We keep hearing from small aluminium shops (trailers, boats, tanks) that can't find welders for short runs. I want a catalogue product for them: a MIG welding cobot on a cart that one or two people push to the job, plug into 400 V three-phase and teach by hand. The arm has to be our own, so that we sell the spares and service. Plan on 150 carts a year at about $45,000 to build, with no big tooling bill up front.

It has to weld aluminium with 1.2 mm wire, up to 450 A and 18 m of wire a minute. I want a clear work area of at least 1.0 x 0.8 m, 850 to 1,100 mm off the floor, carrying 226 kg of work and fixtures, and the torch must reach all of it with the nozzle pointing straight down. The table must take the usual 16 mm clamps on a 50 mm grid. The arm carries 10 kg on top of the torch, because people will add cameras and sensors, and its tool face is ISO 9409-1-50-4-M6. The cart has to go through a 1.2 m door, stay under 2.1 m long and 2.5 m high when parked, and weigh no more than 650 kg. It mustn't roll or tip while it works.

There's no fence, so the arm must stop when it touches somebody, and no single electronic fault may switch that off. If the power fails it holds its pose. Apart from the contact tip and the work's side of the circuit, nothing that is live while welding may be in reach while everything is shut. Expect aluminium dust, spatter and splashes on the arm, and owners who do their own repairs with ordinary hand tools.

# The design

**What the brief means in loads**

- Work: 226 kg is 2,217 N, possibly all in the middle of the table.
- Arm: 10 kg at 1.41 m from the shoulder axis is 10 x 9.81 x 1.41 = 138 N m. With links and torch, I estimate 345 N m at full stretch, to be tested.
- Wire: 18 m a minute is 300 mm/s, and soft 1.2 mm wire buckles when it is pushed far.

**Decisions**

1. **The arm stands at one end of the table.** On a long side, its 290 mm foot plate would leave 889 - 290 = 599 mm of depth, under the 800 wanted. At the end, 1,176 x 889 mm stays clear. With a vertical nozzle the wrist is 523 mm above the table and the tip 356 mm ahead of it. The reach is then √(1,250² - 272²) + 356 = 1,576 mm from the base axis, and the farthest table corner is at 1,448 mm.

2. **The welding equipment is the ballast.** A separate trolley would mean trailing leads and a lighter cart. Power source, controller, cooler and mains box stand on a 15 mm steel floor, 240 mm above the ground. The budget is 531 kg. With the swivel wheels trailed inward it resists tipping sideways with 531 x 9.81 x 0.316 = 1,646 N m, over four times the arm's 345 N m. With all the work at the table's edge, another 2,217 x 0.1285 = 285 N m has to be held. Two of the four 203 mm casters have a pedal whose cam bites 1.5 mm into the tread and stops past centre. It locks the swivel too.

3. **The table is 15 mm steel, left bare.** Take a 300 mm strip between cross rails 540 mm apart, with 204 mm left between its holes. Under 2,217 N it sags 2,217 x 540³ / (48 x 210,000 x 57,375) = 0.6 mm; 8 mm plate would sag 4 mm. Top and side rails together sag another 2,217 x 1,480³ / (48 x 210,000 x 487,500) = 1.5 mm between the posts. The weld current returns through the top, so powder coating would insulate the work. Pickled, oiled plate conducts. Three galvanised trays catch most of what falls through the 374 holes.

4. **Six joints, one construction, four sizes.** A bought arm would take much of the cost target and leave us without the spares trade. So we buy strain wave reducers, frameless motors, bearings and brakes, and make the housings, shafts and links. The reducer's crossed roller bearing carries the next link, and the hollow shaft takes the harness.

| Axis | Needed, N m (estimates) | Rated / peak, N m | Power at rated torque and speed |
|---|---|---|---|
| J1 | acceleration only | 280 / 480 | 586 of 800 W |
| J2 | 345 | 280 / 480 | 586 of 800 W |
| J3 | 140 | 140 / 215 | 440 of 500 W |
| J4 | 41 | 48 / 70 | 151 of 200 W |
| J5 | 31 | 48 / 70 | 151 of 200 W |
| J6 | under 15 | 48 / 70 | 151 of 200 W |

   Gear losses of about a quarter come on top, so J3's motor would have to give 440 / 0.75 = 587 W and has 500. J4 also takes 113 N m of tilt from the overhung forearm. Its size 20 bearing allows 187 N m, which is why it is larger than J5 and J6.

5. **Touch is felt in every joint.** Motor current would hide a light touch behind gear friction. A 7075 aluminium torque sensor therefore sits between each gear and its link. In the large one, a tube 64 mm across with a 3 mm wall sees 480,000 / (2π x 30.5² x 3) = 27 MPa of shear at peak torque, and on J1 another 345,000 / (π x 30.5² x 3) = 39 MPa from the arm's tilt. It carries two separate gauge bridges, and each board has two complete channels that the controller compares. Spring-applied brakes hold the pose without power.

6. **The links are sand-cast A356 shells.** Milling them from solid wastes most of the block, and die-casting tools don't pay at 150 a year. Walls are 4 to 4.5 mm. At the upper arm's waist, even the full shoulder moment gives 345,000 / (π x 52.75² x 4.5) = 9 MPa, so castability sets the wall there, not strength. The weaker sections at the openings are still to be worked out. Openings with flat rims give access to screws and harness. Their six covers all differ, so they are printed in PA12, which saves six moulds.

7. **Two drives move the wire.** A feeder alone would push soft wire through about 2.2 m of cable. A spool on the wrist would use up payload. So a 120 W drive pushes from the cart's end, and a 30 W drive pulls inside the torch. The pull motor's 0.6 N m gives 0.6 / 0.0076 = 79 N at the wire, which takes 79 x 0.3 = 24 W at full speed.

8. **The torch is water-cooled and insulated.** Three copper pipes in the neck carry gas, water and current. Their 33 mm² see 450 / 33 = 14 A/mm², too much for air cooling. Laminate sleeve, grip and collar, a PA12 casing and a mica sleeve cover the live metal. Along the neck, a dead stainless tube stands 1.6 mm clear of the live pipes. A laminate disc insulates the tool flange, with bushes round the bracket's screws and blind dowel holes, so no weld current passes the arm's bearings.

9. **The torch cable slides and swivels.** It is 46 mm thick and is laid in bends of 140 mm radius or more, three diameters, to keep the liner from kinking. Two opening guides, at the elbow and on the forearm, turn with it. Motor leads and signals run inside the arm.

10. **The torch's slant is set by hand.** A knuckle turns 20° each way. A lock pin gives steps of 10°, and an M8 screw clamps the lugs.

**Making**

- Floor, top, posts, doors, panels: laser-cut steel, folded where needed; the frame is welded, and all but the top is powder coated.
- Links and base: sand cast round one core, seats and rims machined, painted.
- Housings, shafts, sensors: turned, with the fits that must run true cut in one holding.
- Torch: turned brass and copper, silver-soldered pipes; its body and the neck's plug are silver plated.
- Covers, torch casing, button station: printed PA12.
- Bought: reducers, motors, brakes, bearings, seals, casters, power source, controller, cooler, tablet, stop switch, drum conduit.

**Assembly and service**

1. Weld and coat the frame; add casters, units, trays and doors, then the top.
2. Screw on the end panels with feeder and controls.
3. Build each joint as a unit and run it in.
4. Join the arm from base to wrist, threading the harness; close the covers on their gaskets.
5. Solder the neck on its bent pipes, build the torch, hang it on the flange.
6. Fit guides, cable and drum conduit; test the stops; weld a sample.

For service, trays lift out through the doors, a snap-on hood opens the pull rolls, and the encoder boards are reached from the joints' tails with a key, though J1's only once the base is unbolted.

**Check against the brief**

- Work area and height: met, 1,176 x 889 mm at 977 mm.
- 226 kg: met, the side rails see 2,217 x 1,480 / 4 x 38 / 487,500 = 64 of S235's 235 MPa, with about 2 mm of sag in the middle by these estimates.
- Clamps and tool face: met, 16 mm holes at 50 mm; four M6 on a 50 mm circle.
- Vertical nozzle over the whole table: met by geometry at the farthest corner; the places close to the base, where the arm folds back, and the cable's freedom are to be tested. I expect only about 50 mm of slack.
- 10 kg on top of the torch: missed as a continuous load at full stretch. J2 needs 345 N m against 280 rated, though under its peak. About 5 kg can be held there, so J2 must get a fifth size of drive, rated for at least 345 x 1.2 = 414 N m because the load is an estimate, which makes the shoulder wider and heavier. Its reducer, motor and brake, and the links that take it, are still to be worked out. The model below doesn't have this drive, and no cart may go out before it does. J3 has no margin, so it must get a stronger drive too, for 140 x 1.2 = 168 N m and 168 x π / 0.75 = 704 W. That isn't in the model either, and its added weight comes on top of J2's load.
- Door: met, 926 mm over the handles, 1,120 mm with both brake pedals swung outward.
- Length and height: met, 1,853 mm over latch and stop button; under 2.2 m over the cable.
- Mass: not shown yet. The budget is 531 kg, but the pieces may add up to some 580 kg of the 650 allowed, and the stronger drives come on top; to be summed with them, then weighed.
- No rolling or tipping: tipping met; brakes to be tested. Their pedals lock the swivels too, since with free swivels the cart could still shift on its casters' 39 mm trail.
- 450 A: to be tested; the source alone draws about 28 A of the 32 A inlet. With the controller's 6 A on the same phase that makes 34 A while the arc burns. At 60% arc time, the usual rating at full current, this heats the inlet like √(0.6 x 34² + 0.4 x 6²) = 27 A, so the 32 A inlet stays, on slow fuses; how long the arc may burn at 450 A is to be tested.
- 18 m of wire a minute: met in roll speed; whether the drives keep it up against the drag of liner and conduit is to be tested. The wire runs 0.4 mm inside the rolls' rims, so the pull roll turns at 39.5 rad/s, which gives 39.5 x 0.0076 x 60 = 18.0 m; the 37.5 rad/s reckoned from its rim would miss by 5%. The push roll turns at 20.6 rad/s, where its 4 N m take 4 x 20.6 = 82 of its 120 W.
- Contact stop, single fault, holding the pose, sealing, spatter on the printed covers: to be tested. The single fault also needs a failure analysis of both channels.
- Live parts: met at torch and feeder with hood and door shut, and between the wire drum and the feeder, where the wire is live too. There it runs in a conduit with (12 - 3) / 2 = 4.5 mm of insulating wall, glued into the feeder's inlet so that a tug doesn't bare the wire. A plastic hood comes with it and shuts the drum, which stands beside the cart and isn't drawn. The conduit's drag, which the push drive has to overcome, is to be tested.
- Hand tools: met for covers, boards and the torch's screwed parts; what is pressed, glued, crimped or soldered is exchanged as a unit.
- Pushing by one or two people, teaching by hand: not shown; both forces are to be measured.
- $45,000: not costed; quotes must be added up before release. Our own joints, sand castings, folded sheet and printed covers serve it.

One hazard stays open: there are no hard stops on the arm, and its upper arm can meet the table, so the controller's zones must prevent that. They have to run in both safety channels and stop the upper arm 120 mm above the table, which leaves room for a forearm; the stopping distance is still to be worked out and tested.

Trade-offs I accept: the bare top needs oiling. The printed covers have thin edges where they meet the slanted rims. The forearm's green band must slide off before its hub screws can be reached.

design.py (build123d, millimetres) builds the pieces and their assembly, and ends with product, the parts list, where each made piece names the folder of its shop programs. Its other words: bodies: what moves as one, the first standing still; joins: how the copies of a body hold; joints: a tree, each at 0 in the pose drawn; stops: copies that meet at the end of a range; couples: gears, screws, belts and cables; rolls: how it runs on the floor; springs: their two ends; cables: drawn only; order: each copy with the way it comes from, and how far; show: about six seconds of the product at work; along: threaded on before the wire is fixed; carries: the load of its use; yearly: how many are made in a year; spec: the ratings, loads, sizes and flows of such a product; drives: what moves each axis; tools: tool points with their payload. Part 1 of 5:

FILE: design.py
"""MIG welding cart for aluminium with a six-axis collaborative arm, a servo pull torch and a push feeder."""

import math
from functools import cache
from types import SimpleNamespace as Sizes

from build123d import *


# ---------------------------------------------------------------- fasteners
PITCH = {3: 0.5, 4: 0.7, 5: 0.8, 6: 1, 8: 1.25, 10: 1.5, 12: 1.75}
CLEAR = {3: 3.4, 4: 4.5, 5: 5.5, 6: 6.6, 8: 9, 10: 11}
HEAD = {3: 5.5, 4: 7, 5: 8.5, 6: 10, 8: 13, 10: 16}
COUNTERBORE = {3: 6, 4: 8, 5: 9.5, 6: 11}
SINK = 2.24  # countersunk head across, in screw diameters
LEAD = 0.5  # lead-in chamfer
JIG_POINT = 118  # of the drill press's drills
PLAY, PRESS = 0.05, 0.02
STRETCH = 2  # by which a rubber ring is smaller than its seat

STAND, HANG = (Align.CENTER, Align.CENTER, Align.MIN), (Align.CENTER, Align.CENTER, Align.MAX)
FLIP = Rot(180, 0, 0)
CUT = Mode.SUBTRACT


def frame(origin, z, x):
    return Location(Plane(origin, x_dir=x, z_dir=z))


def circle(r, count, z=0, start=0):
    """Places on a bolt circle."""
    return [Rot(0, 0, start + 360 * k / count) * Pos(r, 0, z) for k in range(count)]


def pattern(x, y, z=0):
    """Places at the four corners of a rectangle."""
    return [Pos(a, b, z) for a in (-x, x) for b in (-y, y)]


def flipped(places):
    return [p * FLIP for p in places]


def lifted(places, by):
    return [p * Pos(0, 0, by) for p in places]


# ---------------------------------------------------------------- cart
LENGTH, WIDTH = 1490, 889
PLATE = 15  # floor and top
GROUND, TABLE = 240, 977  # underside of the floor, face of the top
DECK, CEILING = GROUND + PLATE, TABLE - PLATE
MIDDLE = (DECK + CEILING) / 2
TOP_SINK = 1  # of the screws' heads under the work face
GRID = Sizes(d=16, pitch=50, columns=22, rows=17, first=395)  # fixture holes
POST = Sizes(leg=105, t=5, bend=6, toe=28, gap=4, screw_in=77, screw_z=253)
POST_EXTRAS = [(80, 323, 26), (21, 313, 5), (51, 313, 5), (21, 232, 5), (51, 232, 5)]  # from the corner, above the middle, diameter
# The rails lie between the rows of fixture holes; under them, three trays on two runners catch what falls through
RAIL = Sizes(w=30, h=60, t=5, y=360, screw_y=377, screws=(-675, -325, 0, 325, 675), cross=(215, 755, 1255))
RUNNER = Sizes(w=30, h=30, t=4, y=RAIL.y, screw_y=RAIL.screw_y, z=870, screws=(-275, 125, 525))
TRAY = Sizes(length=398, w=810, h=24, t=1, hole=10)
TRACK = Sizes(y=-425, w=26, h=11, root=3, groove=3.2, apart=14, end=60, screws=(-600, -200, 200, 600))
DOOR = Sizes(w=660, t=2, fold=11, clear=2.5, handle_in=22)
DOOR_HEIGHT = CEILING - DECK - 2 * TRACK.root - DOOR.clear
HANDLE = Sizes(length=123, w=18, out=44, foot=5, screws=104)
PANEL = Sizes(w=820, t=3, low=305, high=938, sill=889, side_t=2, screw_hole=6.6, lead_hole=24)
PANEL_WINDOWS = [(-38, 678, 200, 58, 28), (245, 551, 126, 146, 24), (184, 351, 280, 62, 30)]  # y, z, wide, high, corner
EXHAUST = Sizes(y=130, z=345, slot=(220, 10), pitch=22, count=5)  # in the control panel, opposite the cooler
PANEL_HOLES = [(y, z) for y in (170, 269) for z in (634, 683)] + [(y, z) for y in (-62, 159) for z in (467, 566)] + [(y, z) for y in (365, 403) for z in (412, 435)]
AIR_UNIT_HOLES = [(-229, z) for z in (406, 548)]
HANGER = Sizes(y=-270, z=660, length=88, w=32, out=22, t=2, screws=(15, 55), peg=14)  # a small angle with a peg, for the coiled work lead
CASTER = Sizes(wheel=203, tread=56, hub=124, y=355, rigid_x=206, swivel_x=1287, trail=39, plate=6, screw_x=44, screw_y=51, inside=64, leg=5, axle=12)
AXLE = CASTER.wheel / 2
# The swivel casters' tread brake: its rivet from the swivel's axis and below the floor, and how far the pedal goes down
PEDAL = Sizes(x=141, z=-79, rivet=8, plate=4, cheek=3, travel=55)
CAM = Sizes(r=8, bite=1.5, past=10, stud=5, stud_r=15, stud_angle=135)  # it bites into the tread, and stops so many degrees past its centre
ADAPTER = Sizes(length=312, w=290, t=6, x=158, screw_x=126, screw_y=122)
# Bought units on the floor: middle and size
WELDER = Sizes(x=450, y=205, size=(630, 355, 570))
CONTROLLER = Sizes(x=420, y=-175, size=(410, 280, 370))
COOLER = Sizes(x=1180, y=EXHAUST.y, size=(400, 260, 330))
MAINS = Sizes(x=1030, y=-200, size=(300, 200, 400))
# The units draw their air from these openings in the free floor between them, and blow it out by the end panels: x, y, length, width
FLOOR_VENTS = [(872, 190, 190, 380), (750, -190, 200, 280)]
UNITS, UNIT_FOOT = (WELDER, CONTROLLER, COOLER, MAINS), 4
# Tube lugs for M8: the work lead on the top, with the slot by which it goes down; the protective earth on the floor
WORK_LUG = Sizes(x=85, y=-280, w=22, t=4, barrel=16.5, length=80)
LEAD_SLOT = Sizes(x=185, y=-325, length=62, w=26)
EARTH_LUG = Sizes(x=1260, y=MAINS.y, w=14, t=1.5, barrel=5.5, length=22)
SHELF = Sizes(y=-150, z=761, w=390, out=102, h=65, t=2, screw_y=120, screw_z=40)
TABLET = Sizes(y=-105, w=290, t=92, h=174, back=7, frame=16, corner=22, screen=(236, 132), shell=226, grip=46, grip_x=58, grip_z=(22, 157))
# The button station: its foot and its narrower nose, each as (width, top, reach); heights are from the buttons' axis
STATION = Sizes(y=-299, z=849, low=-20, foot=(92, 36, 56), nose=(80, 28, 106), shoulder=18, brow=(26, 12), corner=8, edge=4, wall=3, button_y=17, button=22.3, head=28,
                screws=[(-28, 29), (39, -13)])

# ---------------------------------------------------------------- arm
J1_X, SHOULDER_HEIGHT, UPPER_ARM_LENGTH, FOREARM_LENGTH, WRIST_OFFSET, FLANGE_DISTANCE = 112, 245, 710, 540, 150, 160
UPPER_ARM_OFFSET = 220
SEAM = 1  # gap between two links


class Drive(Sizes):
    """One size of joint. z runs toward the output from the seat in the link that carries it."""

    def __init__(self, **sizes):
        super().__init__(**sizes)
        self.socket = self.d + 2 * PLAY
        self.sensor = self.spline + 4
        self.face = self.spline_top + self.lower + self.waist + self.upper  # the next link is screwed on here
        self.back = self.face + self.floor
        self.step = self.ring + self.screw + 1.5
        self.rear = -self.stack - 6  # end of the motor housing
        self.bell = self.rear - BEARING_WIDTH
        self.brake_end = self.bell - self.brake
        self.board = self.brake_end - SPACER
        self.board_top = self.board - BOARD_T
        self.bracket = self.board_top - SPACER  # the tail bracket's face
        self.tail = self.bracket - TAIL_T - 0.5
        self.nose = self.spline_top - 3
        self.track_from = self.nose - 5  # the inner seal runs from here to the nose
        self.sleeve = self.journal + 1
        self.sleeve_bore = self.journal - 2
        self.sleeve_fit, self.cam_fit = round(self.sleeve / 400, 2), round(self.shaft / 1200, 2)  # interferences in the torque sensor and the wave generator
        self.bore = self.sleeve + 1
        self.ring_d = self.shaft + 8  # of both encoder rings
        self.bell_circle = (self.motor + self.stator) / 4
        self.dowel_circle = (self.web / 2 + self.out_circle) / 2 - 1
        self.half = 180 / self.count
        self.plug_circle = self.board_d / 2 - 6
        self.board_bore = self.sleeve + 2


BEARING_WIDTH, BOSS_TOP, SPACER, BOARD_T, SPIGOT, FLAT, SPOT = 7, 14, 7, 1.6, 3, 0.5, 2
SOCKET_W, SOCKET_H = 9, 7  # the motor's socket, in a notch of its housing; its plug passes every sleeve
BELL_LIP, PRELOAD_ROOM = 2, 1  # behind the rear bearing, which slides in the end bell against a wave spring
TAIL_T, NARROW = 5, 4  # the tail bracket; the width of its bearing and of the inner seal
RING_T, RING_GAP = 4.5, 2  # an encoder ring, and how far it stands from the board
WAIST_FILLET, INNER_FILLET = 2, 1  # at the ends of the torque sensor's thin tube
LARGE = Drive(name="Large", gear=32, ratio=160, d=142, circle=66, screw=5, count=12, flange=6, hat=3, ring=31, race=116, pitch=82, spline=110, spline_top=47, out_circle=50,
              seam=22, seat=18, lower=9, waist=5, upper=8, web=64, web_wall=3, floor=9, dowel=5, motor=100, stator=85, stack=30, rotor=56, shaft=40, bearing=52, track=38, seal=48,
              journal=30, tail_bearing=37, brake=16, brake_circle=37, board_d=86, lengths=(40, 20, 16), lead=6, watts=800, rated=280, peak=480)
MEDIUM = Drive(name="Medium", gear=25, ratio=120, d=110, circle=51, screw=4, count=12, flange=5, hat=2.5, ring=25, race=90, pitch=64, spline=85, spline_top=37, out_circle=38,
               seam=19, seat=16, lower=5, waist=5, upper=8, web=48, web_wall=2.5, floor=8, dowel=4, motor=84, stator=70, stack=28, rotor=44, shaft=30, bearing=42, track=29, seal=38,
               journal=25, tail_bearing=32, brake=14, brake_circle=29.5, board_d=70, lengths=(35, 12, 12), lead=5.5, watts=500, rated=140, peak=215)
# J4 carries the whole forearm overhung: 113 N m of tilt, against the 187 N m that this size's roller bearing allows
COMPACT = Drive(name="Compact", gear=20, ratio=100, d=90, circle=41.5, screw=3, count=12, flange=4, hat=2, ring=22, race=74, pitch=52, spline=70, spline_top=32, out_circle=31,
                seam=13, seat=14, lower=8, waist=5, upper=7, web=44, web_wall=2.5, floor=7, dowel=3, motor=70, stator=58, stack=18, rotor=38, shaft=25, bearing=37, track=24, seal=32,
                journal=20, tail_bearing=27, brake=12, brake_circle=24.5, board_d=62, lengths=(30, 16, 12), lead=4.5, watts=200, rated=48, peak=70)
SMALL = Drive(name="Small", gear=17, ratio=100, d=80, circle=36.5, screw=3, count=8, flange=4, hat=2, ring=19, race=64, pitch=44, spline=60, spline_top=29, out_circle=26.5,
              seam=13, seat=14, lower=4, waist=5, upper=6, web=34, web_wall=2, floor=7, dowel=3, motor=62, stator=50, stack=18, rotor=33, shaft=20, bearing=32, track=19, seal=27,
              journal=15, tail_bearing=21, brake=12, brake_circle=20.5, board_d=56, lengths=(25, 12, 12), lead=4.5, watts=200, rated=48, peak=70)
DRIVES = (LARGE, MEDIUM, COMPACT, SMALL)

AT_BASE = Pos(J1_X, 0, TABLE + ADAPTER.t)
AT_SHOULDER = AT_BASE * Pos(0, 0, SHOULDER_HEIGHT)
AT_UPPER_ARM = AT_SHOULDER * Pos(0, -UPPER_ARM_OFFSET, 0)
AT_ELBOW = AT_SHOULDER * Pos(0, 0, UPPER_ARM_LENGTH)
AT_FOREARM = AT_ELBOW * Pos(FOREARM_LENGTH, 0, 0)
AT_WRIST = AT_FOREARM * Pos(0, -WRIST_OFFSET, 0)
X, Y, Z = Vector(1, 0, 0), Vector(0, 1, 0), Vector(0, 0, 1)
# Each joint's seat; its x points the way of the motor's socket
J1 = Sizes(name="J1", drive=LARGE, at=AT_BASE * frame((0, 0, 100), Z, -X), on="cart", moves="shoulder", travel=360, speed=120)
J2 = Sizes(name="J2", drive=LARGE, at=AT_SHOULDER * frame((0, -98, 0), -Y, X), on="shoulder", moves="upper arm", travel=360, speed=120)
J3 = Sizes(name="J3", drive=MEDIUM, at=AT_ELBOW * frame((0, -93, 0), Y, -Z), on="upper arm", moves="elbow", travel=540, speed=180)
J4 = Sizes(name="J4", drive=COMPACT, at=AT_ELBOW * frame((104, 0, 0), X, Z), on="elbow", moves="forearm", travel=380, speed=180)
J5 = Sizes(name="J5", drive=SMALL, at=AT_FOREARM * frame((0, -50, 0), -Y, -X), on="forearm", moves="wrist", travel=360, speed=180)
J6 = Sizes(name="J6", drive=SMALL, at=AT_WRIST * frame((84, 0, 0), X, Z), on="wrist", moves="flange", travel=450, speed=180)
JOINTS = (J1, J2, J3, J4, J5, J6)

BASE = Sizes(foot=95, foot_h=20, waist=77, ring=79.5, ring_z=84, neck=75, room=68, bolt_circle=87, pocket=11, pad_x=-88, pad_w=96, pad_h=72, window=(72, 30), port_z=44,
             lid=150, lid_t=2, lid_recess=3, lid_circle=71.5, dowel=8, dowel_circle=86)
LAMP = Sizes(z=88, w=10, t=2, lead=3)  # the LED strip in a groove under the status ring
ARM_CABLE = 14
BOX = Sizes(w=96, h=52, t=24, wall=4, screw_y=42, screw_z=20, gland_y=(-27, 0), gland=20, cap_y=27)


def cover_face(centre, out, tip, distance, slant):
    """The plane of a cover: its normal leans from out away from the egg's tip, and its y runs toward the tip."""
    normal = out * math.cos(math.radians(slant)) - tip * math.sin(math.radians(slant))
    return Plane(Vector(centre) + normal * distance, x_dir=tip.cross(out), z_dir=normal)


def paired(*spots):
    return [(side * u, v) for u, v in spots for side in ((1, -1) if u else (1,))]


RIM, LIP, GASKET, SQUEEZED, COVER_WALL, COVER_GRIP = 8, 5, 1, 0.75, 3, 4
SHOULDER_COVER = Sizes(face=cover_face((0, 0, 0), Z, -Y, 4, 45), screw=4, screws=paired((54, 64), (54, -60)))
LOWER_COVER = Sizes(face=cover_face((0, 0, 0), -Y, Z, 29, 20), screw=4, screws=paired((0, -66), (62, -25), (47, 61), (0, 102)))
UPPER_COVER = Sizes(face=cover_face((0, 0, UPPER_ARM_LENGTH), -Y, -Z, 22, 20), screw=4, screws=paired((50, -30), (44, 57), (0, 98)))
ELBOW_COVER = Sizes(face=cover_face((0, 0, 0), Y, X, 29, 20), screw=3, screws=paired((41, -38), (42, 48)))
FOREARM_COVER = Sizes(face=cover_face((0, 0, 0), Y, -X, 22, 20), screw=3, screws=paired((34, -32), (36, 42)))
WRIST_COVER = Sizes(face=cover_face((0, 0, 0), -Y, X, 22, 20), screw=3, screws=paired((32, -32), (39, 24)))
COVER_SCREW = {3: 10, 4: 12}


class Link:
    """A cast link: a body turned about its own axis through rows of (place, radius), with a barrel blended in toward each crossing joint."""

    def __init__(self, **sizes):
        self.__dict__.update(sizes)

    def seat(self, joint):
        return self.at.inverse() * joint.at


SHOULDER = Link(at=AT_SHOULDER, axis=Plane((0, 0, 0), x_dir=X, z_dir=-Z), rows=[(-79, 79), (122.5, 79)], ends=(44, 0), barrels=[(0, 77, 119.5)], blend=22, wall=4.5,
                takes=[(J2, 77)], rides=[(J1, 79)], covers=[SHOULDER_COVER])
UPPER_ARM = Link(at=AT_UPPER_ARM, axis=Plane.XY, rows=[(0, 79), (52, 75), (100, 69), (200, 61), (300, 57), (400, 55), (500, 56), (600, 61), (660, 66), (UPPER_ARM_LENGTH, 69)],
                 ends=(79, 69), barrels=[(0, 77, 99.5), (UPPER_ARM_LENGTH, 66, 145.5)], blend=20, wall=4.5, takes=[(J3, 66)], rides=[(J2, 77)], covers=[LOWER_COVER, UPPER_COVER])
ELBOW = Link(at=AT_ELBOW, axis=Plane((0, 0, 0), x_dir=Z, z_dir=X), rows=[(0, 69), (48, 66), (96, 60)], ends=(69, 0), barrels=[(0, 66, 73.5)], blend=12, wall=4,
             takes=[(J4, 64)], rides=[(J3, 66)], covers=[ELBOW_COVER])
FOREARM = Link(at=AT_FOREARM, axis=Plane((0, 0, 0), x_dir=-Z, z_dir=-X), rows=[(0, 58), (40, 56), (80, 53), (130, 50), (200, 49), (250, 49), (340, 52), (388, 53.5)], ends=(58, 0),
               barrels=[(0, 52, 62.5)], blend=10, wall=4, takes=[(J5, 58)], rides=[], covers=[FOREARM_COVER])
WRIST = Link(at=AT_WRIST, axis=Plane((0, 0, 0), x_dir=-Z, z_dir=X), rows=[(0, 57), (45, 53), (96.5, 47.5)], ends=(57, 0), barrels=[(0, 52, 86.5)], blend=20, wall=4,
             takes=[(J6, 54)], rides=[(J5, 52)], covers=[WRIST_COVER])
ELBOW_NOSE = 100  # under the forearm's band
HUB = Sizes(d=COMPACT.d + 6, sleeve=108, neck=84, start=33, screw_z=40, screws=6)
BAND = Sizes(start=-7, end=48, radii=(60, 57))
COLLAR = Sizes(d=94, top=66.5, floor=56, bore=84, plug_z=50)
# Tool flange to ISO 9409-1-50-4-M6
FLANGE = Sizes(d=92, t=9, hub=66, face=FLANGE_DISTANCE - 84, circle=25, thread=14, pilot=31.5, pilot_depth=6, dowel=6, grip=7)
TIE = Sizes(z=107, t=3, circle=40, harness=30, outline=[(-47, -34), (-22, -52), (30, -46), (51, -28), (51, 22), (40, 36), (39, 55), (27, 68), (-17, 68), (-40, 50), (-47, 22)],
            cap_screws=[(24, -28), (24, -4)], plug=(41, -12), ties=(-18, -6))
CELL = Sizes(d=17, length=45, x=(2, 20), y=23, strap_y=46, strap_w=16, foot=10, pad=3, pad_squeezed=2)
CAP = Sizes(centre=(-16, -17), r=34, h=36, wall=2, tail=(-42, -17, 38))

# ---------------------------------------------------------------- torch and its cable
HOSE, SUPPLY_SLEEVE = 46, 38
HOSE_BEND, SUPPLY_BEND = 140, 115  # their tightest bends: three diameters, so that liner and hoses do not kink
INSULATOR_T, TORCH_SLANT, TORCH_REAR = 9, 21, (-3, 0, 141)
AT_BRACKET = AT_WRIST * Pos(FLANGE_DISTANCE + INSULATOR_T, 0, 0)
IN_BRACKET = Pos(TORCH_REAR) * Rot(0, TORCH_SLANT, 0) * frame((0, 0, 0), X, Z)  # z along the wire, x up, y toward the doors
AT_TORCH = AT_BRACKET * IN_BRACKET
BRACKET = Sizes(t=15, w=56, low=-27, high=44, saddle=(24, 50), saddle_x=(-36, -21), screw_y=32.5)
KNUCKLE = Sizes(x=-60, z=38.5, d=44, t=14, spigot=14, spigot_h=4, screw=8, swing=20, stop=4, stop_r=17.5, stop_angle=240)
# A pin through one of the bracket's three holes and one of the knuckle's, which lie 30 degrees apart, sets the torch's slant in steps of 10
VERNIER = Sizes(d=5, r=12.5, bracket=(180, 10, -40), knuckle=(180, 30, 0, -30, -60), pull=45)
AT_KNUCKLE = frame((IN_BRACKET * Pos(KNUCKLE.x, KNUCKLE.t / 2, KNUCKLE.z)).position, -Y, X)  # in the bracket, between the lugs; z toward the doors
HOLDER = Sizes(start=10, end=99, low=-19, high=34, w=76)
# The torch's live body, inside a laminate sleeve and a plastic casing
TORCH = Sizes(tube=54, core=42, core_from=96, block=71, block_from=123, block_to=198, nose=36, thread_from=247, end=260, socket=30, floor=235, liner=4, screw_z=(18, 116), key=6, key_z=37)
CASING = Sizes(d=80, start=111, seams=(120, 196), cone_from=202, cone_to=213, nose=42, end=245, collar=60, play=0.25, ledge=2, recess=(9, 26))
HOOD = Sizes(leg=30, root=3, tip=2, catch=5, catch_x=16, barb=0.4)  # over the pull rolls
GAS = Sizes(d=4, wall=0.5, at=(11.5, -4), ends=(108, 196))  # the tube that takes the gas past the wire drive
# Water goes forward on the far side and comes back on the near one: its circles at the cable, beside the rolls and at the neck, and where it crosses between them
WATER = Sizes(d=4, angle=75, rear=13, cheek=29.5, port=9.5, cross=(128, 188.5), plug=3)
PORT_RING, PLUG_RING = (4, 1.5), (27, 2)  # O-rings of the neck's plug
INDEX = Sizes(d=4, length=10, at=(-10, 0))  # the pin that clocks the neck
LINER_GUIDE = Sizes(d=6, wall=0.9, length=68, gap=9)
TAIL = Sizes(flange=3, spigot=38, length=15, bore=32, plug=16, jacket=30, ferrule=10, pin=12, pin_length=16)  # the ends of the torch cable
POD = Sizes(z=158, length=69, w=56, seat=-12, end=-115, cap=12, wall=2.5, screw_x=28.5, screw_y=21, room=(50, 47), side_x=-21, side_z=18.5, side_y=31,
            cap_screws=[(18, -21.5), (-21, 21.5)], keypad_x=-78, leads=[(-52, 58), (-44, 74)])
NUT = Sizes(d=52, start=242, grip_to=266, front=46, end=276, flutes=10, flute=5, union=42)
NECK = Sizes(bend_at=373, angle=22, radius=70, leg=70, shank=26, shank_to=286, collar=32, collar_from=273, collar_to=310, stub=8)
NECK_SEAM = round(NECK.bend_at - NECK.radius * math.tan(math.radians(NECK.angle / 2)) - NECK.stub, 1)
# Each of the neck's tubes starts at a place along the torch, and ends at one along the nozzle. A water pipe lies on each side of the gas pipe, so that the three are flat in the bend
GAS_PIPE, WATER_PIPE = Sizes(d=8, wall=1, start=276, end=18), Sizes(d=4, wall=0.5, start=262, end=18, y=6.6)
# The outer tube is a straight stem and a bent end, butt welded and polished, so that each slides over the bent pipes. It stands 1.6 clear of them all round
OUTER_TUBE, STEM_FROM = Sizes(d=22, wall=0.8, start=NECK_SEAM, end=4), 290
AT_NOZZLE = AT_TORCH * Pos(0, 0, NECK.bend_at) * Rot(0, -NECK.angle, 0) * Pos(0, 0, NECK.leg)
NOZZLE = Sizes(d=28, tip=19, bore=15.5, start=14, end=82, ring=34)
WIRE = 1.2
# Wire drives: x along the wire, z up from the plate
PULL = Sizes(name="Pull", plate=(POD.length, POD.w, 5), height=12, roll=16, shaft=6, idler=(5, 16, 5), arm=8, pivot=16, pin=4, tip=17, spring=5, spring_wire=0.8, coils=9, preload=4,
             spring_length=14, clip=(3, 7.5, 0.3), post=(10, 5.5), post_y=-17, thread=6, tighten=1.5, shank=8, knob=(14, 28, 35), motor=30, motor_length=72, motor_circle=11, screw=3, watts=30, torque=0.6)
PUSH = Sizes(name="Push", plate=(110, 96, 8), height=22, roll=30, shaft=10, idler=(10, 30, 9), arm=16, pivot=34, pin=6, tip=34, spring=10, spring_wire=1.5, coils=9, preload=8,
             spring_length=28, clip=(6, 15, 0.4), post=(20, 12), post_y=-36, thread=12, tighten=2, shank=15, knob=(24, 25, 37), motor=100, motor_length=41, motor_circle=22, screw=5, watts=120, torque=4)
FEEDER = Sizes(y=-200, z=797, w=176, h=234, deep=130, t=3, standoff=65.5, insulator=15, skirt=16, cover_t=1.5, cover_deep=97, screw_y=62, screw_z=92, flange_y=108, flange_z=65,
               hinge_z=81, port=21.2, lead=(-72, 36), lead_window=40, mount_circle=36)
# The door's quarter-turn latch; its tongue enters a slot in the far wall
LATCH = Sizes(y=62, thread=16, flats=14, flange=22, length=18, spindle=10, square=6, wing=(34, 7, 18), tongue=(27, 16, 3), slot=32)
RATING_PLATE = Sizes(length=80, w=28, t=1, z=115)
BUSH = Sizes(d=9, flange=14, t=2, neck=PANEL.t - 0.2)  # keeps the feeder's bolts off the cart
TOOL_BUSH = Sizes(d=8, flange=14, t=2, neck=16, recess=4)  # keeps the torch bracket's screws off the bracket
AT_HAT = frame((-PANEL.t, FEEDER.y, FEEDER.z), -X, Z)  # x up, y along the cart's y, z away from the cart
AT_FEEDER = AT_HAT * Pos(0, 0, FEEDER.standoff + FEEDER.insulator + FEEDER.cover_t)
FEED_LINE = FEEDER.t + PUSH.motor_length + PUSH.plate[2] + PUSH.height
PUSH.at, PUSH.on = AT_FEEDER * Pos(0, 0, FEED_LINE - PUSH.height), "cart"
IN_TORCH = frame((POD.seat, 0, POD.z), X, Z)
AT_POD = AT_TORCH * IN_TORCH
PULL.at, PULL.on = AT_POD * Rot(0, 0, 180), "torch"
FEEDS = (PULL, PUSH)
# Cable clamps: z along the limb, x toward the guide. Each guide swivels on its plate, and opens to take the cable, which slides in its bush
STRAP = Sizes(w=24, t=5, lug=8, gap=3, ear=18, screw=14, pedestal=28, pedestal_screw=18, thread=13)
SADDLE = Sizes(side=64, t=5, corner=6, screw=22, sunk=0.2)
SWIVEL = Sizes(side=60, t=8, boss=50, high=15, bevel=3)  # the stepped plate on the saddle
THRUST = Sizes(d=40, flange=55, t=3, high=7)  # the washer on which the guide turns
GUIDE = Sizes(foot=SADDLE.t + SWIVEL.high + THRUST.high, rise=81, r=41, w=28, bore=56, bush_w=40, bush_flange=62, bush_bore=HOSE + 3, pivot=8, pivot_length=20, end_play=0.15, screws=(-44, 37), grip=6, notch=10,
              peak=(29, 45), ear=(6, -51), flanks=[(-15, 45), (-43, 33), (-54, 24), (-54, -24), (-43, -33), (-20, -51)])  # the outline's corners, from the cable's axis
FOREARM_CLAMP = Sizes(name="Forearm", r=49, top=67, at=AT_FOREARM * frame((-225, 0, 0), -X, Z), on="forearm")
ELBOW_CLAMP = Sizes(name="Elbow", r=66, top=87, at=AT_ELBOW * frame((0, -97, 0), Y, Z - X), on="upper arm")
CLAMPS = (ELBOW_CLAMP, FOREARM_CLAMP)


# ---------------------------------------------------------------- features that many pieces share
def corners(points):
    """The corners of an outline; a third number chamfers its corner."""
    out = []
    for k, (a, b, *chamfered) in enumerate(points):
        if not chamfered:
            out.append((a, b))
            continue
        for other in (points[k - 1], points[(k + 1) % len(points)]):
            way = Vector(other[0] - a, other[1] - b).normalized() * chamfered[0]
            out.append((a + way.X, b + way.Y))
    return out


def half_section(points):
    """The sketch of a turned piece, from (radius, z) corners."""
    with BuildSketch(Plane.XZ) as sketch:
        Polygon(*corners(points), align=None)
    return sketch.sketch


def ring_section(inner, outer, z0, z1, edge=0):
    cut = (edge,) if edge else ()
    return [(inner / 2, z0, *cut), (outer / 2, z0, *cut), (outer / 2, z1, *cut), (inner / 2, z1, *cut)]


@cache
def turned(*points):
    with BuildPart() as piece:
        revolve(half_section(points))
    return piece.part


def cut_at(places, tool):
    add([p * tool for p in places], mode=CUT)


def drilled(places, d, depth):
    """Plain holes, down each place's -z."""
    cut_at(places, turned(*ring_section(0, d, -depth, 0)))


def blind(places, d, depth, point=140):
    """Holes that end in the drill's point."""
    cut_at(places, turned((0, 0), (d / 2, 0), (d / 2, -depth), (0, -depth - d / 2 / math.tan(math.radians(point / 2)))))


def tapped(places, d, depth):
    """Blind threads, drilled three pitches deeper."""
    core, end = (d - PITCH[d]) / 2, depth + 3 * PITCH[d]
    cut_at(places, turned((0, 0), (d / 2, 0), (d / 2, -depth), (core, -depth), (core, -end), (0, -end - 0.36 * core)))


def countersunk(places, d, depth, above=0):
    """Clearance holes for countersunk screws whose heads lie at each place."""
    head, hole = SINK * d / 2, CLEAR[d] / 2
    cut_at(places, turned((0, above), (head + above, above), (hole, hole - head), (hole, -depth), (0, -depth)))


def folded(path, t, r, plane=Plane.XY):
    """The section of a sheet that lies to the left of a path of right angles, with bends of inside radius r."""
    path = [Vector(p) for p in path]
    ways = [(b - a).normalized() for a, b in zip(path, path[1:])]
    lefts = [Z.cross(w) * t for w in ways]
    other = [path[0] + lefts[0], *(p + a + b for p, a, b in zip(path[1:], lefts, lefts[1:])), path[-1] + lefts[-1]]
    with BuildSketch(plane) as sketch:
        Polygon(*path, *other[::-1], align=None)
        for k in range(1, len(path) - 1):
            outer, inner = (path[k], other[k]) if ways[k - 1].cross(ways[k]).Z > 0 else (other[k], path[k])
            fillet(sketch.vertices().sort_by_distance(inner)[0], r)
            fillet(sketch.vertices().sort_by_distance(outer)[0], r + t)
    return sketch.sketch


def channel(width, height, t, plane):
    return folded([(-width / 2, height), (-width / 2, 0), (width / 2, 0), (width / 2, height)], t, t, plane)


def tray(length, width, height, t):
    """A sheet on z = 0 with four walls folded up. Above the bends, the side walls lap the end walls and close the corners."""
    relief, gap = 2 * t + 0.5, 0.2
    extrude(channel(length, height, t, Plane.XZ), width / 2 - relief, both=True)
    extrude(channel(width, height, t, Plane.YZ), length / 2 - relief, both=True)
    with BuildSketch(Plane.XY.offset(relief)) as walls:
        with GridLocations(0, width - t, 1, 2):
            Rectangle(length, t)
        with GridLocations(length - t, 0, 2, 1):
            Rectangle(t, width - 2 * (t + gap))
    extrude(walls.sketch, height - relief)


# ---------------------------------------------------------------- standard parts
@cache
def make_screw(d, length, head="cap"):
    r, tip = d / 2, min(0.12 * d, 0.6)
    crown = {"cap": [(r, 0), (HEAD[d] / 2, 0), (HEAD[d] / 2, d, 0.08 * d), (0, d)],
             "button": [(r, 0), (0.75 * d + 0.75, 0), (0.75 * d + 0.75, 0.1 * d), (0.7 * d, 0.38 * d), (0.42 * d, 0.55 * d), (0, 0.55 * d)],
             "sunk": [(r, r - SINK * r), (SINK * r, 0), (0, 0)], "set": [(r, 0), (0, 0)]}[head]
    with BuildPart() as screw:
        revolve(half_section([(0, -length), (r, -length, tip), *crown]))
        with BuildSketch(Plane.XY.offset(crown[-1][1])):
            RegularPolygon({"cap": 0.41, "set": 0.25}.get(head, 0.31) * d, 6, major_radius=False)
        extrude(amount=-0.45 * d, mode=CUT)
    return screw.part


def make_tapping_screw():
    return turned((0, -9.5), (1.45, -8), (1.45, 0), (2.8, 0), (2.8, 2.4, 0.9), (0, 2.4))


@cache
def make_nut(d):
    across, high = {5: (8, 4.7), 6: (10, 5.2), 16: (22, 4), 20: (30, 10)}[d]
    with BuildPart() as nut:
        with BuildSketch():
            RegularPolygon(across / 2, 6, major_radius=False)
            Circle(d / 2, mode=CUT)
        extrude(amount=high)
    return nut.part


def make_dowel(d, length):
    return turned((0, 0), (d / 2, 0, 0.1 * d), (d / 2, length, 0.1 * d), (0, length))


def make_washer(bore, outside, t):
    return turned(*ring_section(bore, outside, 0, t))


def make_o_ring(bore, cord):
    with BuildPart() as ring:
        Torus((bore + cord) / 2, cord / 2)
    return ring.part


def make_spacer(d, length):
    return turned(*ring_section(d + 0.2, 2 * d, 0, length))


def make_bearing_ring(bore, outside, width, inner):
    track = lambda r: [(r, 0), (r, 0.3 * width), (r + 0.15 * width, width / 2), (r, 0.7 * width), (r, width)]
    split = bore / 2 + 0.16 * (outside - bore)
    return turned(*([(bore / 2, 0), *track(split), (bore / 2, width)] if inner else [*track(split + PLAY), (outside / 2, width, 0.3), (outside / 2, 0, 0.3)]))


# ---------------------------------------------------------------- joints
def gear_screws(s, z):
    return circle(s.circle, s.count, z, s.half)


def spline_screws(s, z):
    return circle(s.out_circle, s.count, z)


def output_screws(s, z):
    return circle(s.out_circle, s.count, z, s.half)


def output_dowel(s, z):
    return circle(s.dowel_circle, 1, z, 180)


def bell_screws(s, z):
    return flipped(circle(s.bell_circle, 4, z, 45))


def brake_screws(s, z):
    return flipped(circle(s.brake_circle, 3, z, 60))


def board_screws(s, z):
    return flipped(circle(s.brake_circle, 3, z))


def ring_screws(s):
    """The set screws of the motor's ring, on the shaft's flat, and of the output's ring, on the sleeve."""
    return [frame((d / 2 - FLAT + 3, 0, z), X, Z) for d, z in ((s.shaft, s.board + RING_GAP + RING_T / 2), (s.journal + 2 * FLAT, s.board_top - RING_GAP - RING_T / 2))]


def flat_on(d, z0, z1):
    """What a flat takes off a shaft of diameter d, on its +x side."""
    return Pos(d / 2 - FLAT, 0, z0) * Solid.make_box(d, d, z1 - z0, Plane((0, -d / 2, 0)))


def flatted_bore(d, z0, z1):
    add(turned(*ring_section(0, d, z0, z1)) - flat_on(d, z0, z1), mode=CUT)


def motor_housing_section(s):
    seat, boss, rim = (s.bearing - PRESS / 2) / 2, s.bearing / 2 + 3, (s.d - PLAY) / 2
    return [(s.stator / 2, s.rear, LEAD), (s.motor / 2, s.rear, LEAD), (s.motor / 2, 0), (rim, 0, LEAD), (rim, s.flange, LEAD), (boss, s.flange), (boss, BOSS_TOP, LEAD),
            (seat, BOSS_TOP, LEAD), (seat, BEARING_WIDTH + 2), (seat - 2, BEARING_WIDTH + 2), (seat - 2, BEARING_WIDTH), (seat, BEARING_WIDTH), (seat, 0, LEAD),
            (s.stator / 2 - 3, 0), (s.stator / 2 - 3, -2), (s.stator / 2, -2)]


def make_motor_housing(s):
    with BuildPart() as housing:
        revolve(half_section(motor_housing_section(s)))
        drilled(gear_screws(s, s.flange), CLEAR[s.screw], s.flange)
        tapped(bell_screws(s, s.rear), 3, 7)
        with Locations((s.bell_circle, 0, s.rear)):
            Box(s.motor - s.stator, SOCKET_W, SOCKET_H + 2, align=STAND, mode=CUT)
    return housing.part


def end_bell_section(s):
    seat, pilot, lip, top = (s.bearing + PRESS) / 2, (s.stator - PLAY) / 2, s.shaft / 2 + 1.5, s.rear + BELL_LIP + PRELOAD_ROOM
    return [(lip, s.bell), (s.motor / 2, s.bell, LEAD), (s.motor / 2, s.rear), (pilot, s.rear), (pilot, top, LEAD), (seat, top, LEAD), (seat, s.bell + BELL_LIP), (lip, s.bell + BELL_LIP)]


def make_end_bell(s):
    with BuildPart() as bell:
        revolve(half_section(end_bell_section(s)))
        drilled(bell_screws(s, s.bell), CLEAR[3], BEARING_WIDTH)
        drilled(brake_screws(s, s.bell), 3, BEARING_WIDTH + BELL_LIP + PRELOAD_ROOM)
    return bell.part


def make_preload_spring(s):
    """An open wave spring on the rear bearing's outer ring, drawn a little higher than its room. It clings in the end bell's bore, so that it goes in with it."""
    t, waves, gap, steps = 0.5, round(s.bearing / 10.5), 8, 120
    rise, turns = PRELOAD_ROOM + 0.2 - t, [math.radians(gap / 2 + (360 - gap) * k / steps) for k in range(steps + 1)]
    edge = lambda r: Edge.make_spline([Vector(r * math.cos(a), r * math.sin(a), s.bell + BELL_LIP + rise * math.sin(waves * a / 2) ** 2) for a in turns])
    with BuildPart() as spring:
        add(Solid.extrude(Face.make_surface_from_curves(edge(s.shaft / 2 + 2.5), edge(s.bearing / 2)), Z * t))
    return spring.part


def rotor_shaft_section(s):
    end, stub, seat, core, track = s.board + RING_GAP, (s.shaft - PLAY) / 2, (s.shaft + PRESS / 2) / 2, (s.shaft + 4 - PLAY) / 2, s.track / 2 - PLAY
    shoulder = s.rear + BELL_LIP + PRELOAD_ROOM
    return [(s.bore / 2, end), (stub, end, 0.3), (stub, s.bell), (seat, s.bell), (seat, shoulder), (core, shoulder, 0.3), (core, -4), (core + 1.5, -4), (core + 1.5, -1),
            (core, -1), (core, 0), (seat, 0), (seat, s.track_from - 1), (track, s.track_from), (track, s.nose, 0.4), (s.bore / 2, s.nose)]


def make_rotor_shaft(s):
    with BuildPart() as shaft:
        revolve(half_section(rotor_shaft_section(s)))
        add([flat_on(s.shaft, s.board, s.bell), flat_on(s.shaft, BOSS_TOP + 2, s.track_from)], mode=CUT)
    return shaft.part


def make_stator(s):
    """Twelve wound teeth in a laminated yoke, with the socket for motor and brake."""
    bore, z0 = s.rotor + 1, -2 - s.stack
    with BuildPart() as stator:
        revolve(half_section([(bore / 2 + 1, z0), (s.stator / 2 - PLAY, z0), (s.stator / 2 - PLAY, -2), (bore / 2 + 1, -2), (bore / 2, -6), (bore / 2, z0 + 4)]))
        with Locations(*circle(bore / 2, 12, z0, 15)):
            Box((s.stator - bore) * 0.6, 1.5, s.stack, align=STAND, mode=CUT)
        with Locations((s.bell_circle - 1, 0, z0)):
            Box((s.motor - s.stator) / 2 + 1, SOCKET_W - 0.4, SOCKET_H - 2.2, align=STAND)
    return stator.part


def make_rotor(s):
    with BuildPart() as rotor:
        revolve(half_section(ring_section(s.shaft + 4, s.rotor, -s.stack, -4)))
        with Locations(*circle(s.rotor / 2, 10, -s.stack)):
            Box(3, 1, s.stack, align=STAND, mode=CUT)
    return rotor.part


def make_flexspline(s):
    r, top = s.pitch / 2, s.flange + s.hat
    with BuildPart() as spline:
        revolve(half_section([(r - 1, s.flange + 0.2), (s.race / 2, s.flange + 0.2), (s.race / 2, s.flange), (s.d / 2 - PLAY / 2, s.flange), (s.d / 2 - PLAY / 2, top), (s.race / 2, top),
                              (s.race / 2, s.flange + 1), (r, s.flange + 1), (r, s.nose), (r - 1, s.nose)]))
        drilled(gear_screws(s, top), CLEAR[s.screw], s.hat)
    return spline.part


def roller_track(s, r, z0, z1):
    middle = (s.flange + s.hat + s.ring) / 2
    return [(r, z0), (r, middle - 2), (r + 2, middle), (r, middle + 2), (r, z1)]


def make_outer_race(s):
    z0 = s.flange + s.hat
    with BuildPart() as race:
        revolve(half_section([*roller_track(s, s.race / 2, z0, s.ring), (s.d / 2 - PLAY / 2, s.ring, LEAD), (s.d / 2 - PLAY / 2, z0)]))
        drilled(gear_screws(s, s.ring), CLEAR[s.screw], s.ring)
    return race.part


def make_inner_race(s):
    z0, r = s.flange + s.hat + 1, s.pitch / 2 + 2
    return turned(*roller_track(s, s.race / 2 - PLAY, z0, s.ring + 1), (r, s.ring + 1), (r, z0))


def make_circular_spline(s):
    r = s.pitch / 2
    with BuildPart() as spline:
        revolve(half_section([(r + 0.1, s.ring + 1), (s.spline / 2, s.ring + 1), (s.spline / 2, s.spline_top, LEAD), (r + 1.5, s.spline_top, 0.3), (r + 1.5, s.spline_top - 2.5), (r + 0.1, s.spline_top - 2.5)]))
        drilled(spline_screws(s, s.spline_top), s.screw, s.spline_top)
    return spline.part


def make_wave_generator(s):
    """Pressed on the shaft up to the end of its flat; it is recessed round the inner seal."""
    r, hub, recess, low = s.pitch / 2 - 1.1, s.shaft / 2 + 4, s.seal / 2 + 2.5, s.nose - s.gear / 2
    with BuildPart() as cam:
        revolve(half_section([(0, BOSS_TOP + 2), (hub, BOSS_TOP + 2), (hub, low), (r, low), (r, s.nose), (recess, s.nose), (recess, s.track_from), (0, s.track_from)]))
        flatted_bore(s.shaft - s.cam_fit, BOSS_TOP, s.spline_top)
    return cam.part


def torque_sensor_section(s):
    """Two flanges and a thin tube between them, which carries the gauges; below, the boss of the inner seal."""
    r, web, z0, pilot = s.sensor / 2, s.web / 2, s.spline_top, (s.pitch + 3 - PLAY) / 2
    z1, z2, seal, boss, seat = z0 + s.lower, s.face - s.upper, s.seal / 2, z0 - 2.5 - NARROW, (s.sleeve - s.sleeve_fit) / 2
    return [(seat, z0 - 2, 0.3), (seal - 1, z0 - 2), (seal - 1, z0 - 2.5), (seal, z0 - 2.5), (seal, boss, 0.3), (seal + 2, boss, 0.3), (seal + 2, z0 - 2), (pilot, z0 - 2, LEAD), (pilot, z0),
            (r, z0, LEAD), (r, z1), (web, z1), (web, z2), (r, z2), (r, s.face, LEAD), (web - PLAY / 2, s.face), (web - PLAY / 2, s.face + SPIGOT, LEAD),
            (web - s.web_wall, s.face + SPIGOT, LEAD), (web - s.web_wall, z1), (seat, z1, 0.3)]

def make_torque_sensor(s):
    web, z1 = s.web / 2, s.spline_top + s.lower
    with BuildPart() as sensor:
        with BuildSketch(Plane.XZ) as sketch:
            Polygon(*corners(torque_sensor_section(s)), align=None)
            for corner, radius in (((web, z1), WAIST_FILLET), ((web, z1 + s.waist), WAIST_FILLET), ((web - s.web_wall, z1), INNER_FILLET)):
                fillet(sketch.vertices().sort_by_distance(corner)[0], radius)
        revolve()
        drilled(spline_screws(s, s.face), COUNTERBORE[s.screw], s.upper)
        drilled(spline_screws(s, s.spline_top + s.lower), CLEAR[s.screw], s.lower)
        drilled(output_screws(s, s.face), s.screw, s.upper)
        drilled(output_dowel(s, s.face), s.dowel, s.upper)
    return sensor.part


def make_gauge_band(s):
    """Two bridges of four gauges, one for each channel."""
    bore, z0 = s.web - 2 * s.web_wall - 2 * PLAY, s.spline_top + s.lower + INNER_FILLET
    with BuildPart() as band:
        revolve(half_section(ring_section(bore - 1, bore, z0, s.face - 1)))
        with Locations(*circle(bore / 2 - 0.7, 8, z0 + 0.3, 22.5)):
            Box(0.8, 4, s.waist - 2, align=STAND)
    return band.part


def cable_sleeve_section(s):
    """Pressed into the torque sensor up to its collar; its tail runs in a bearing. Both mouths are eased for the leads."""
    r, bore, journal, top, ring = s.sleeve / 2, s.sleeve_bore / 2, (s.journal - PRESS) / 2, s.spline_top + s.lower, s.board_top - RING_GAP
    return [(bore, s.tail, 0.4), (journal, s.tail, 0.3), (journal, ring), (r - PLAY, ring), (r - PLAY, s.spline_top - 2), (r, s.spline_top - 1.5), (r, top), (r + 1.5, top), (r + 1.5, top + 2, LEAD),
            (bore, top + 2, 1)]


def make_cable_sleeve(s):
    return turned(*cable_sleeve_section(s))


def make_tail_bracket(s):
    """Three arms, between which the board's plugs are reached; it is centred by its bearing, then screwed tight."""
    with BuildPart() as bracket:
        with BuildSketch(Plane.XY.offset(s.bracket)) as sketch:
            Circle(s.tail_bearing / 2 + 2.5)
            with PolarLocations(s.brake_circle / 2, 3):
                SlotCenterToCenter(s.brake_circle, 7)
            fillet([v for v in sketch.vertices() if math.hypot(v.X, v.Y) < s.tail_bearing / 2 + 2.6], 3.5)
        extrude(amount=-TAIL_T)
        cut_at([Location()], turned((0, s.bracket), (s.tail_bearing / 2 + 0.3, s.bracket), ((s.tail_bearing - PRESS / 2) / 2, s.bracket - 0.3), ((s.tail_bearing - PRESS / 2) / 2, s.bracket - NARROW),
                                    (0, s.bracket - NARROW)))
        drilled([Pos(0, 0, s.bracket)], s.tail_bearing - 2, TAIL_T)
        drilled(flipped(board_screws(s, s.bracket)), CLEAR[3], TAIL_T)
    return bracket.part


def make_brake(s):
    """Magnet, armature and end plate round the friction disc."""
    hub, disc, r = s.shaft / 2 + 3, s.brake_circle - 3.5, s.stator / 2 - 1
    with BuildPart() as brake:
        revolve(half_section([(hub, s.brake_end), (r, s.brake_end, LEAD), (r, s.bell), (hub, s.bell), (hub, s.bell - 2), (disc, s.bell - 2), (disc, s.bell - 4.2), (hub, s.bell - 4.2)]))
        drilled(brake_screws(s, s.brake_end), CLEAR[3], s.brake)
        drilled(brake_screws(s, s.brake_end), COUNTERBORE[3], s.brake - 6)
        drilled(board_screws(s, s.brake_end), 3, 6)
    return brake.part


def brake_spline(s, play=0):
    with BuildSketch() as spline:
        Circle(s.shaft / 2 + 1.5 + play)
        with PolarLocations(s.shaft / 2 + 1.5, 12):
            Rectangle(2 + 2 * play, 2.5 + 2 * play)
    return spline.sketch


def make_brake_hub(s):
    """On the shaft's flat, between the flat's end and the motor's ring."""
    with BuildPart() as hub:
        extrude(Pos(0, 0, s.bell) * brake_spline(s), s.board + RING_GAP + RING_T - s.bell)
        flatted_bore(s.shaft, s.board, s.rear)
    return hub.part


def make_brake_disc(s):
    """It floats on the hub's splines, so that the armature presses it against the end plate."""
    with BuildPart() as rotor:
        with BuildSketch(Plane.XY.offset(s.bell - 4.1)):
            Circle(s.brake_circle - 4)
            add(brake_spline(s, 0.03), mode=CUT)
        extrude(amount=2)
    return rotor.part


def encoder_ring(s, bore, screw):
    z = screw.position.Z
    with BuildPart() as ring:
        revolve(half_section(ring_section(bore, s.ring_d, z - RING_T / 2, z + RING_T / 2)))
        drilled([frame((s.ring_d / 2, 0, z), X, Z)], 3, s.ring_d / 2)
    return ring.part


def make_motor_ring(s):
    return encoder_ring(s, s.shaft, ring_screws(s)[0])


def make_output_ring(s):
    return encoder_ring(s, s.journal, ring_screws(s)[1])


def make_encoder_board(s):
    """Its top side, with the plugs, faces away from the motor."""
    with BuildPart() as board:
        with BuildSketch():
            Circle(s.board_d / 2)
            Circle(s.board_bore / 2, mode=CUT)
            with PolarLocations(s.brake_circle, 3):
                Circle(1.6, mode=CUT)
        extrude(amount=BOARD_T)
    return board.part


def lip_seal(shaft, outside, z, width):
    r, rim = shaft / 2, outside / 2
    return turned((r + 1, z), (rim, z), (rim, z + width), (rim - 1.2, z + width), (rim - 1.2, z + 1.2), (r + 1.8, z + 1.2), (r + 1.4, z + width - 0.5), (r - 0.15, z + width - 1.5))


def make_shaft_seal(s):
    """It shuts the grease in on the motor's side."""
    return lip_seal(s.shaft, s.bearing, BEARING_WIDTH + 2, BOSS_TOP - BEARING_WIDTH - 2)


def make_inner_seal(s):
    """It shuts the grease off from the shaft's bore, and so from the brake and the board."""
    return lip_seal(s.track, s.seal, 0, NARROW)


def make_output_seal(s):
    """Its bore is drawn free; it is stretched over the bearing's outer race."""
    r, z, top, bore = s.d / 2 - PLAY / 2, s.seam + 1.2, s.ring - 0.8, (s.d - STRETCH) / 2
    return turned((bore, z), (r + 3.2, z + 0.5), (r + 3.2, z + 1.5), (r + 2.2, z + 3), (r + 2.2, top), (bore, top))


# ---------------------------------------------------------------- links
def socket_section(s):
    """The bores that take a joint."""
    end = s.seam - SEAM / 2
    return [(0, -s.seat - 1), (s.motor / 2 + 0.5, -s.seat - 1), (s.motor / 2 + 0.5, 0, LEAD), (s.socket / 2, 0), (s.socket / 2, end - LEAD), (s.socket / 2 + LEAD, end), (0, end)]


def cup_wall(s):
    """The inside of what is screwed to a joint's output, from the seam to the pilot."""
    start = s.seam + SEAM / 2
    return [(s.d / 2 + 3 + LEAD, start), (s.d / 2 + 3, start + LEAD), (s.d / 2 + 3, s.step), (s.sensor / 2 + 2, s.step), (s.sensor / 2 + 2, s.face), (s.web / 2, s.face, LEAD)]


def cup_section(s):
    return [(0, s.seam + SEAM / 2), *cup_wall(s), (s.web / 2, s.back + 1), (0, s.back + 1)]


def cut_socket(seat, s):
    cut_at([seat], turned(*socket_section(s)))
    tapped([seat * p for p in gear_screws(s, 0)], s.screw, s.lengths[0] - s.ring + 2)


def cut_cup(seat, s):
    cut_at([seat], turned(*cup_section(s)))
    screws = [seat * p for p in output_screws(s, s.back + 1)]
    drilled(screws, HEAD[s.screw] + 2.5, SPOT + 1)
    drilled(screws, CLEAR[s.screw], s.floor + 1)
    drilled([seat * p for p in output_dowel(s, s.back + 1)], s.dowel + PLAY, s.floor + 1)


@cache
def skin(link, inset=0):
    """A link's outside with its covers on, or what lies inset under it."""
    rows = [(r - inset, z) for z, r in link.rows]
    (r0, z0), (r1, z1), (first, last) = rows[0], rows[-1], link.ends
    with BuildPart() as body:
        with BuildSketch(Plane.YZ):
            with BuildLine():
                if first < link.rows[0][1]:  # a drum with a rounded edge
                    FilletPolyline((0, z0 + inset), (r0, z0 + inset), (r1, z1), radius=first - inset)
                    Polyline((r1, z1), (0, z1), (0, z0 + inset))
                else:
                    RadiusArc((0, z0 - r0), rows[0], -r0)
                    Spline(*rows, tangents=[(0, 1), (0, 1) if last else Vector(rows[-1]) - Vector(rows[-2])])
                    RadiusArc(rows[-1], (0, z1 + r1), -r1) if last else Line(rows[-1], (0, z1))
                    Line((0, z1 + r1 * bool(last)), (0, z0 - r0))
            make_face()
        spindle = revolve(axis=Axis.Z, mode=Mode.PRIVATE)
        add(Rot(0, 0, 180) * spindle)
        for z, r, length in link.barrels:
            with BuildSketch(Plane((0, 0, z), x_dir=Z if z else -Z, z_dir=Y)):
                Circle(r - inset)
            extrude(amount=length)
            on_barrel = lambda p: abs(math.hypot(p.X, p.Z - z) - r + inset) < 0.01 and p.Y < length - 1
            fillet([e for e in body.edges() if e.geom_type != GeomType.LINE and on_barrel(e @ 0.3) and on_barrel(e @ 0.6)], link.blend + inset)
    return link.axis.location * body.part


def beyond(cover, height=0):
    """All that lies outside a cover's face."""
    return cover.face.offset(height).location * Solid.make_box(260, 400, 150, Plane((-130, -200, 0)))


def cover_screws(cover, height=0):
    return [cover.face.location * Pos(u, v, height) for u, v in cover.screws]


def outline(link, cover, inset=0, height=0):
    """The egg in which a cover's face cuts the link, laid on z = 0."""
    cut = skin(link, inset).solid() & Face.make_rect(260, 400, cover.face.offset(height))
    return cover.face.offset(height).to_local_coords(cut.faces()[0])


def screw_bosses(cover):
    with BuildSketch() as bosses:
        for u, v in cover.screws:
            way = Vector(u, v / 2 if v > 0 else v).normalized()
            with Locations(Vector(u, v) + way * 10):
                SlotCenterToCenter(20, 2 * cover.screw + 4, rotation=math.degrees(math.atan2(way.Y, way.X)))
    return bosses.sketch


def window(link, cover):
    """The opening under a cover: a flat rim with a boss at each screw."""
    with BuildSketch() as opening:
        add(outline(link, cover, RIM))
        add(screw_bosses(cover), mode=CUT)
    return opening.sketch


@cache
def room(link):
    """What the core leaves hollow behind the joints' seats and floors."""
    with BuildPart() as hollow:
        add(skin(link, link.wall))
        for joint, reach in link.takes:
            cut_at([link.seat(joint)], turned(*ring_section(0, 2 * reach, -joint.drive.seat, joint.drive.seam + 5)))
        for joint, reach in link.rides:
            s = joint.drive
            cut_at([link.seat(joint)], turned((0, 0), (reach, 0), (reach, s.step + 5), (s.sensor / 2 + 8, s.step + 5), (s.sensor / 2 + 7, s.back, 2), (0, s.back)))
        for cover in link.covers:
            add(beyond(cover, -LIP), mode=CUT)
            extrude(cover.face * screw_bosses(cover), 3 * cover.screw + 5, dir=-cover.face.z_dir, mode=CUT)
            extrude(cover.face.offset(-LIP - 1) * window(link, cover), LIP + 6, dir=cover.face.z_dir)
    return hollow.part


def cast_link(link):
    """Hollows the skin, takes the covers off, and machines seats and rims."""
    add(skin(link))
    for cover in link.covers:
        add(beyond(cover), mode=CUT)
    add(room(link), mode=CUT)
    for cover in link.covers:
        tapped(cover_screws(cover), cover.screw, COVER_SCREW[cover.screw] - COVER_GRIP + 1.5)
    for joint, _ in link.rides:
        cut_cup(link.seat(joint), joint.drive)


def make_shoulder():
    with BuildPart() as shoulder:
        cast_link(SHOULDER)
        cut_socket(SHOULDER.seat(J2), J2.drive)
    return shoulder.part


def tie_screws(z):
    return circle(TIE.circle, 3, z, 30)


def make_upper_arm():
    posts = [UPPER_ARM.seat(J2) * p for p in tie_screws(LARGE.back + 1)]
    with BuildPart() as arm:
        cast_link(UPPER_ARM)
        cut_socket(UPPER_ARM.seat(J3), J3.drive)
        drilled(posts, HEAD[LARGE.screw] + 2.5, SPOT + 1)
        drilled(posts, 4, LARGE.floor + 1)
    return arm.part


def elbow_nose():
    return ELBOW.seat(J4) * turned(*ring_section(0, ELBOW_NOSE, -10, COMPACT.seam - SEAM / 2))


def make_elbow():
    with BuildPart() as elbow:
        cast_link(ELBOW)
        add(elbow_nose())
        cut_socket(ELBOW.seat(J4), J4.drive)
    return elbow.part


def hub_screws(r):
    """Radial screws through the forearm's sleeve into its hub."""
    return [p * Rot(0, 90, 0) for p in circle(r, HUB.screws, HUB.screw_z, 30)]


BAND_SCREW = Rot(0, 0, 270) * Pos(58, 0, 18) * Rot(0, 90, 0)


def forearm_sleeve():
    """Its bore is the output seal's, and takes the hub up to a shoulder."""
    start, end, r = COMPACT.seam + SEAM / 2, COMPACT.back + 4, HUB.sleeve / 2
    return FOREARM.seat(J4) * turned((0, start), (r, start), (r, BAND.end + 3), (r - 3, BAND.end + 3), (r - 3, end), (0, end))


def make_forearm():
    seat, s = FOREARM.seat(J4), COMPACT
    start = s.seam + SEAM / 2
    with BuildPart() as forearm:
        cast_link(FOREARM)
        cut_socket(FOREARM.seat(J5), J5.drive)
        add(forearm_sleeve())
        cut_at([seat], turned((0, start), (HUB.d / 2 + LEAD, start), (HUB.d / 2, start + LEAD), (HUB.d / 2, s.back), (HUB.neck / 2, s.back), (HUB.neck / 2, s.back + 5), (0, s.back + 5)))
        countersunk([seat * p for p in hub_screws(HUB.sleeve / 2 - 0.5)], 5, 8, 1)
        drilled([seat * BAND_SCREW], 3, 12)
    return forearm.part


def make_wrist():
    with BuildPart() as wrist:
        cast_link(WRIST)
        cut_socket(WRIST.seat(J6), J6.drive)
    return wrist.part


def make_cover(link, cover):
    """Built on its rim, z outward."""
    here = cover.face.location.inverse()
    with BuildPart() as inside:
        add(here * (skin(link, COVER_WALL) & beyond(cover, COVER_GRIP)))
        extrude(screw_bosses(cover), 80, dir=Z, mode=CUT)
    with BuildPart() as lid:
        add(here * (skin(link) & beyond(cover, SQUEEZED)))
        add(inside.part, mode=CUT)
        extrude(window(link, cover), COVER_GRIP + 0.5, dir=Z, mode=CUT)
        drilled([Pos(u, v, COVER_GRIP) for u, v in cover.screws], CLEAR[cover.screw], COVER_GRIP)
        drilled([Pos(u, v, 80) for u, v in cover.screws], COUNTERBORE[cover.screw], 80 - COVER_GRIP)
    return lid.part


def make_gasket(link, cover):
    with BuildPart() as gasket:
        with BuildSketch():
            add(outline(link, cover, height=GASKET))
            add(window(link, cover), mode=CUT)
            with Locations(*cover.screws):
                Circle(CLEAR[cover.screw] / 2, mode=CUT)
        extrude(amount=GASKET, dir=Z)
    return gasket.part


def base_bolts(z):
    return circle(BASE.bolt_circle, 4, z, 45)
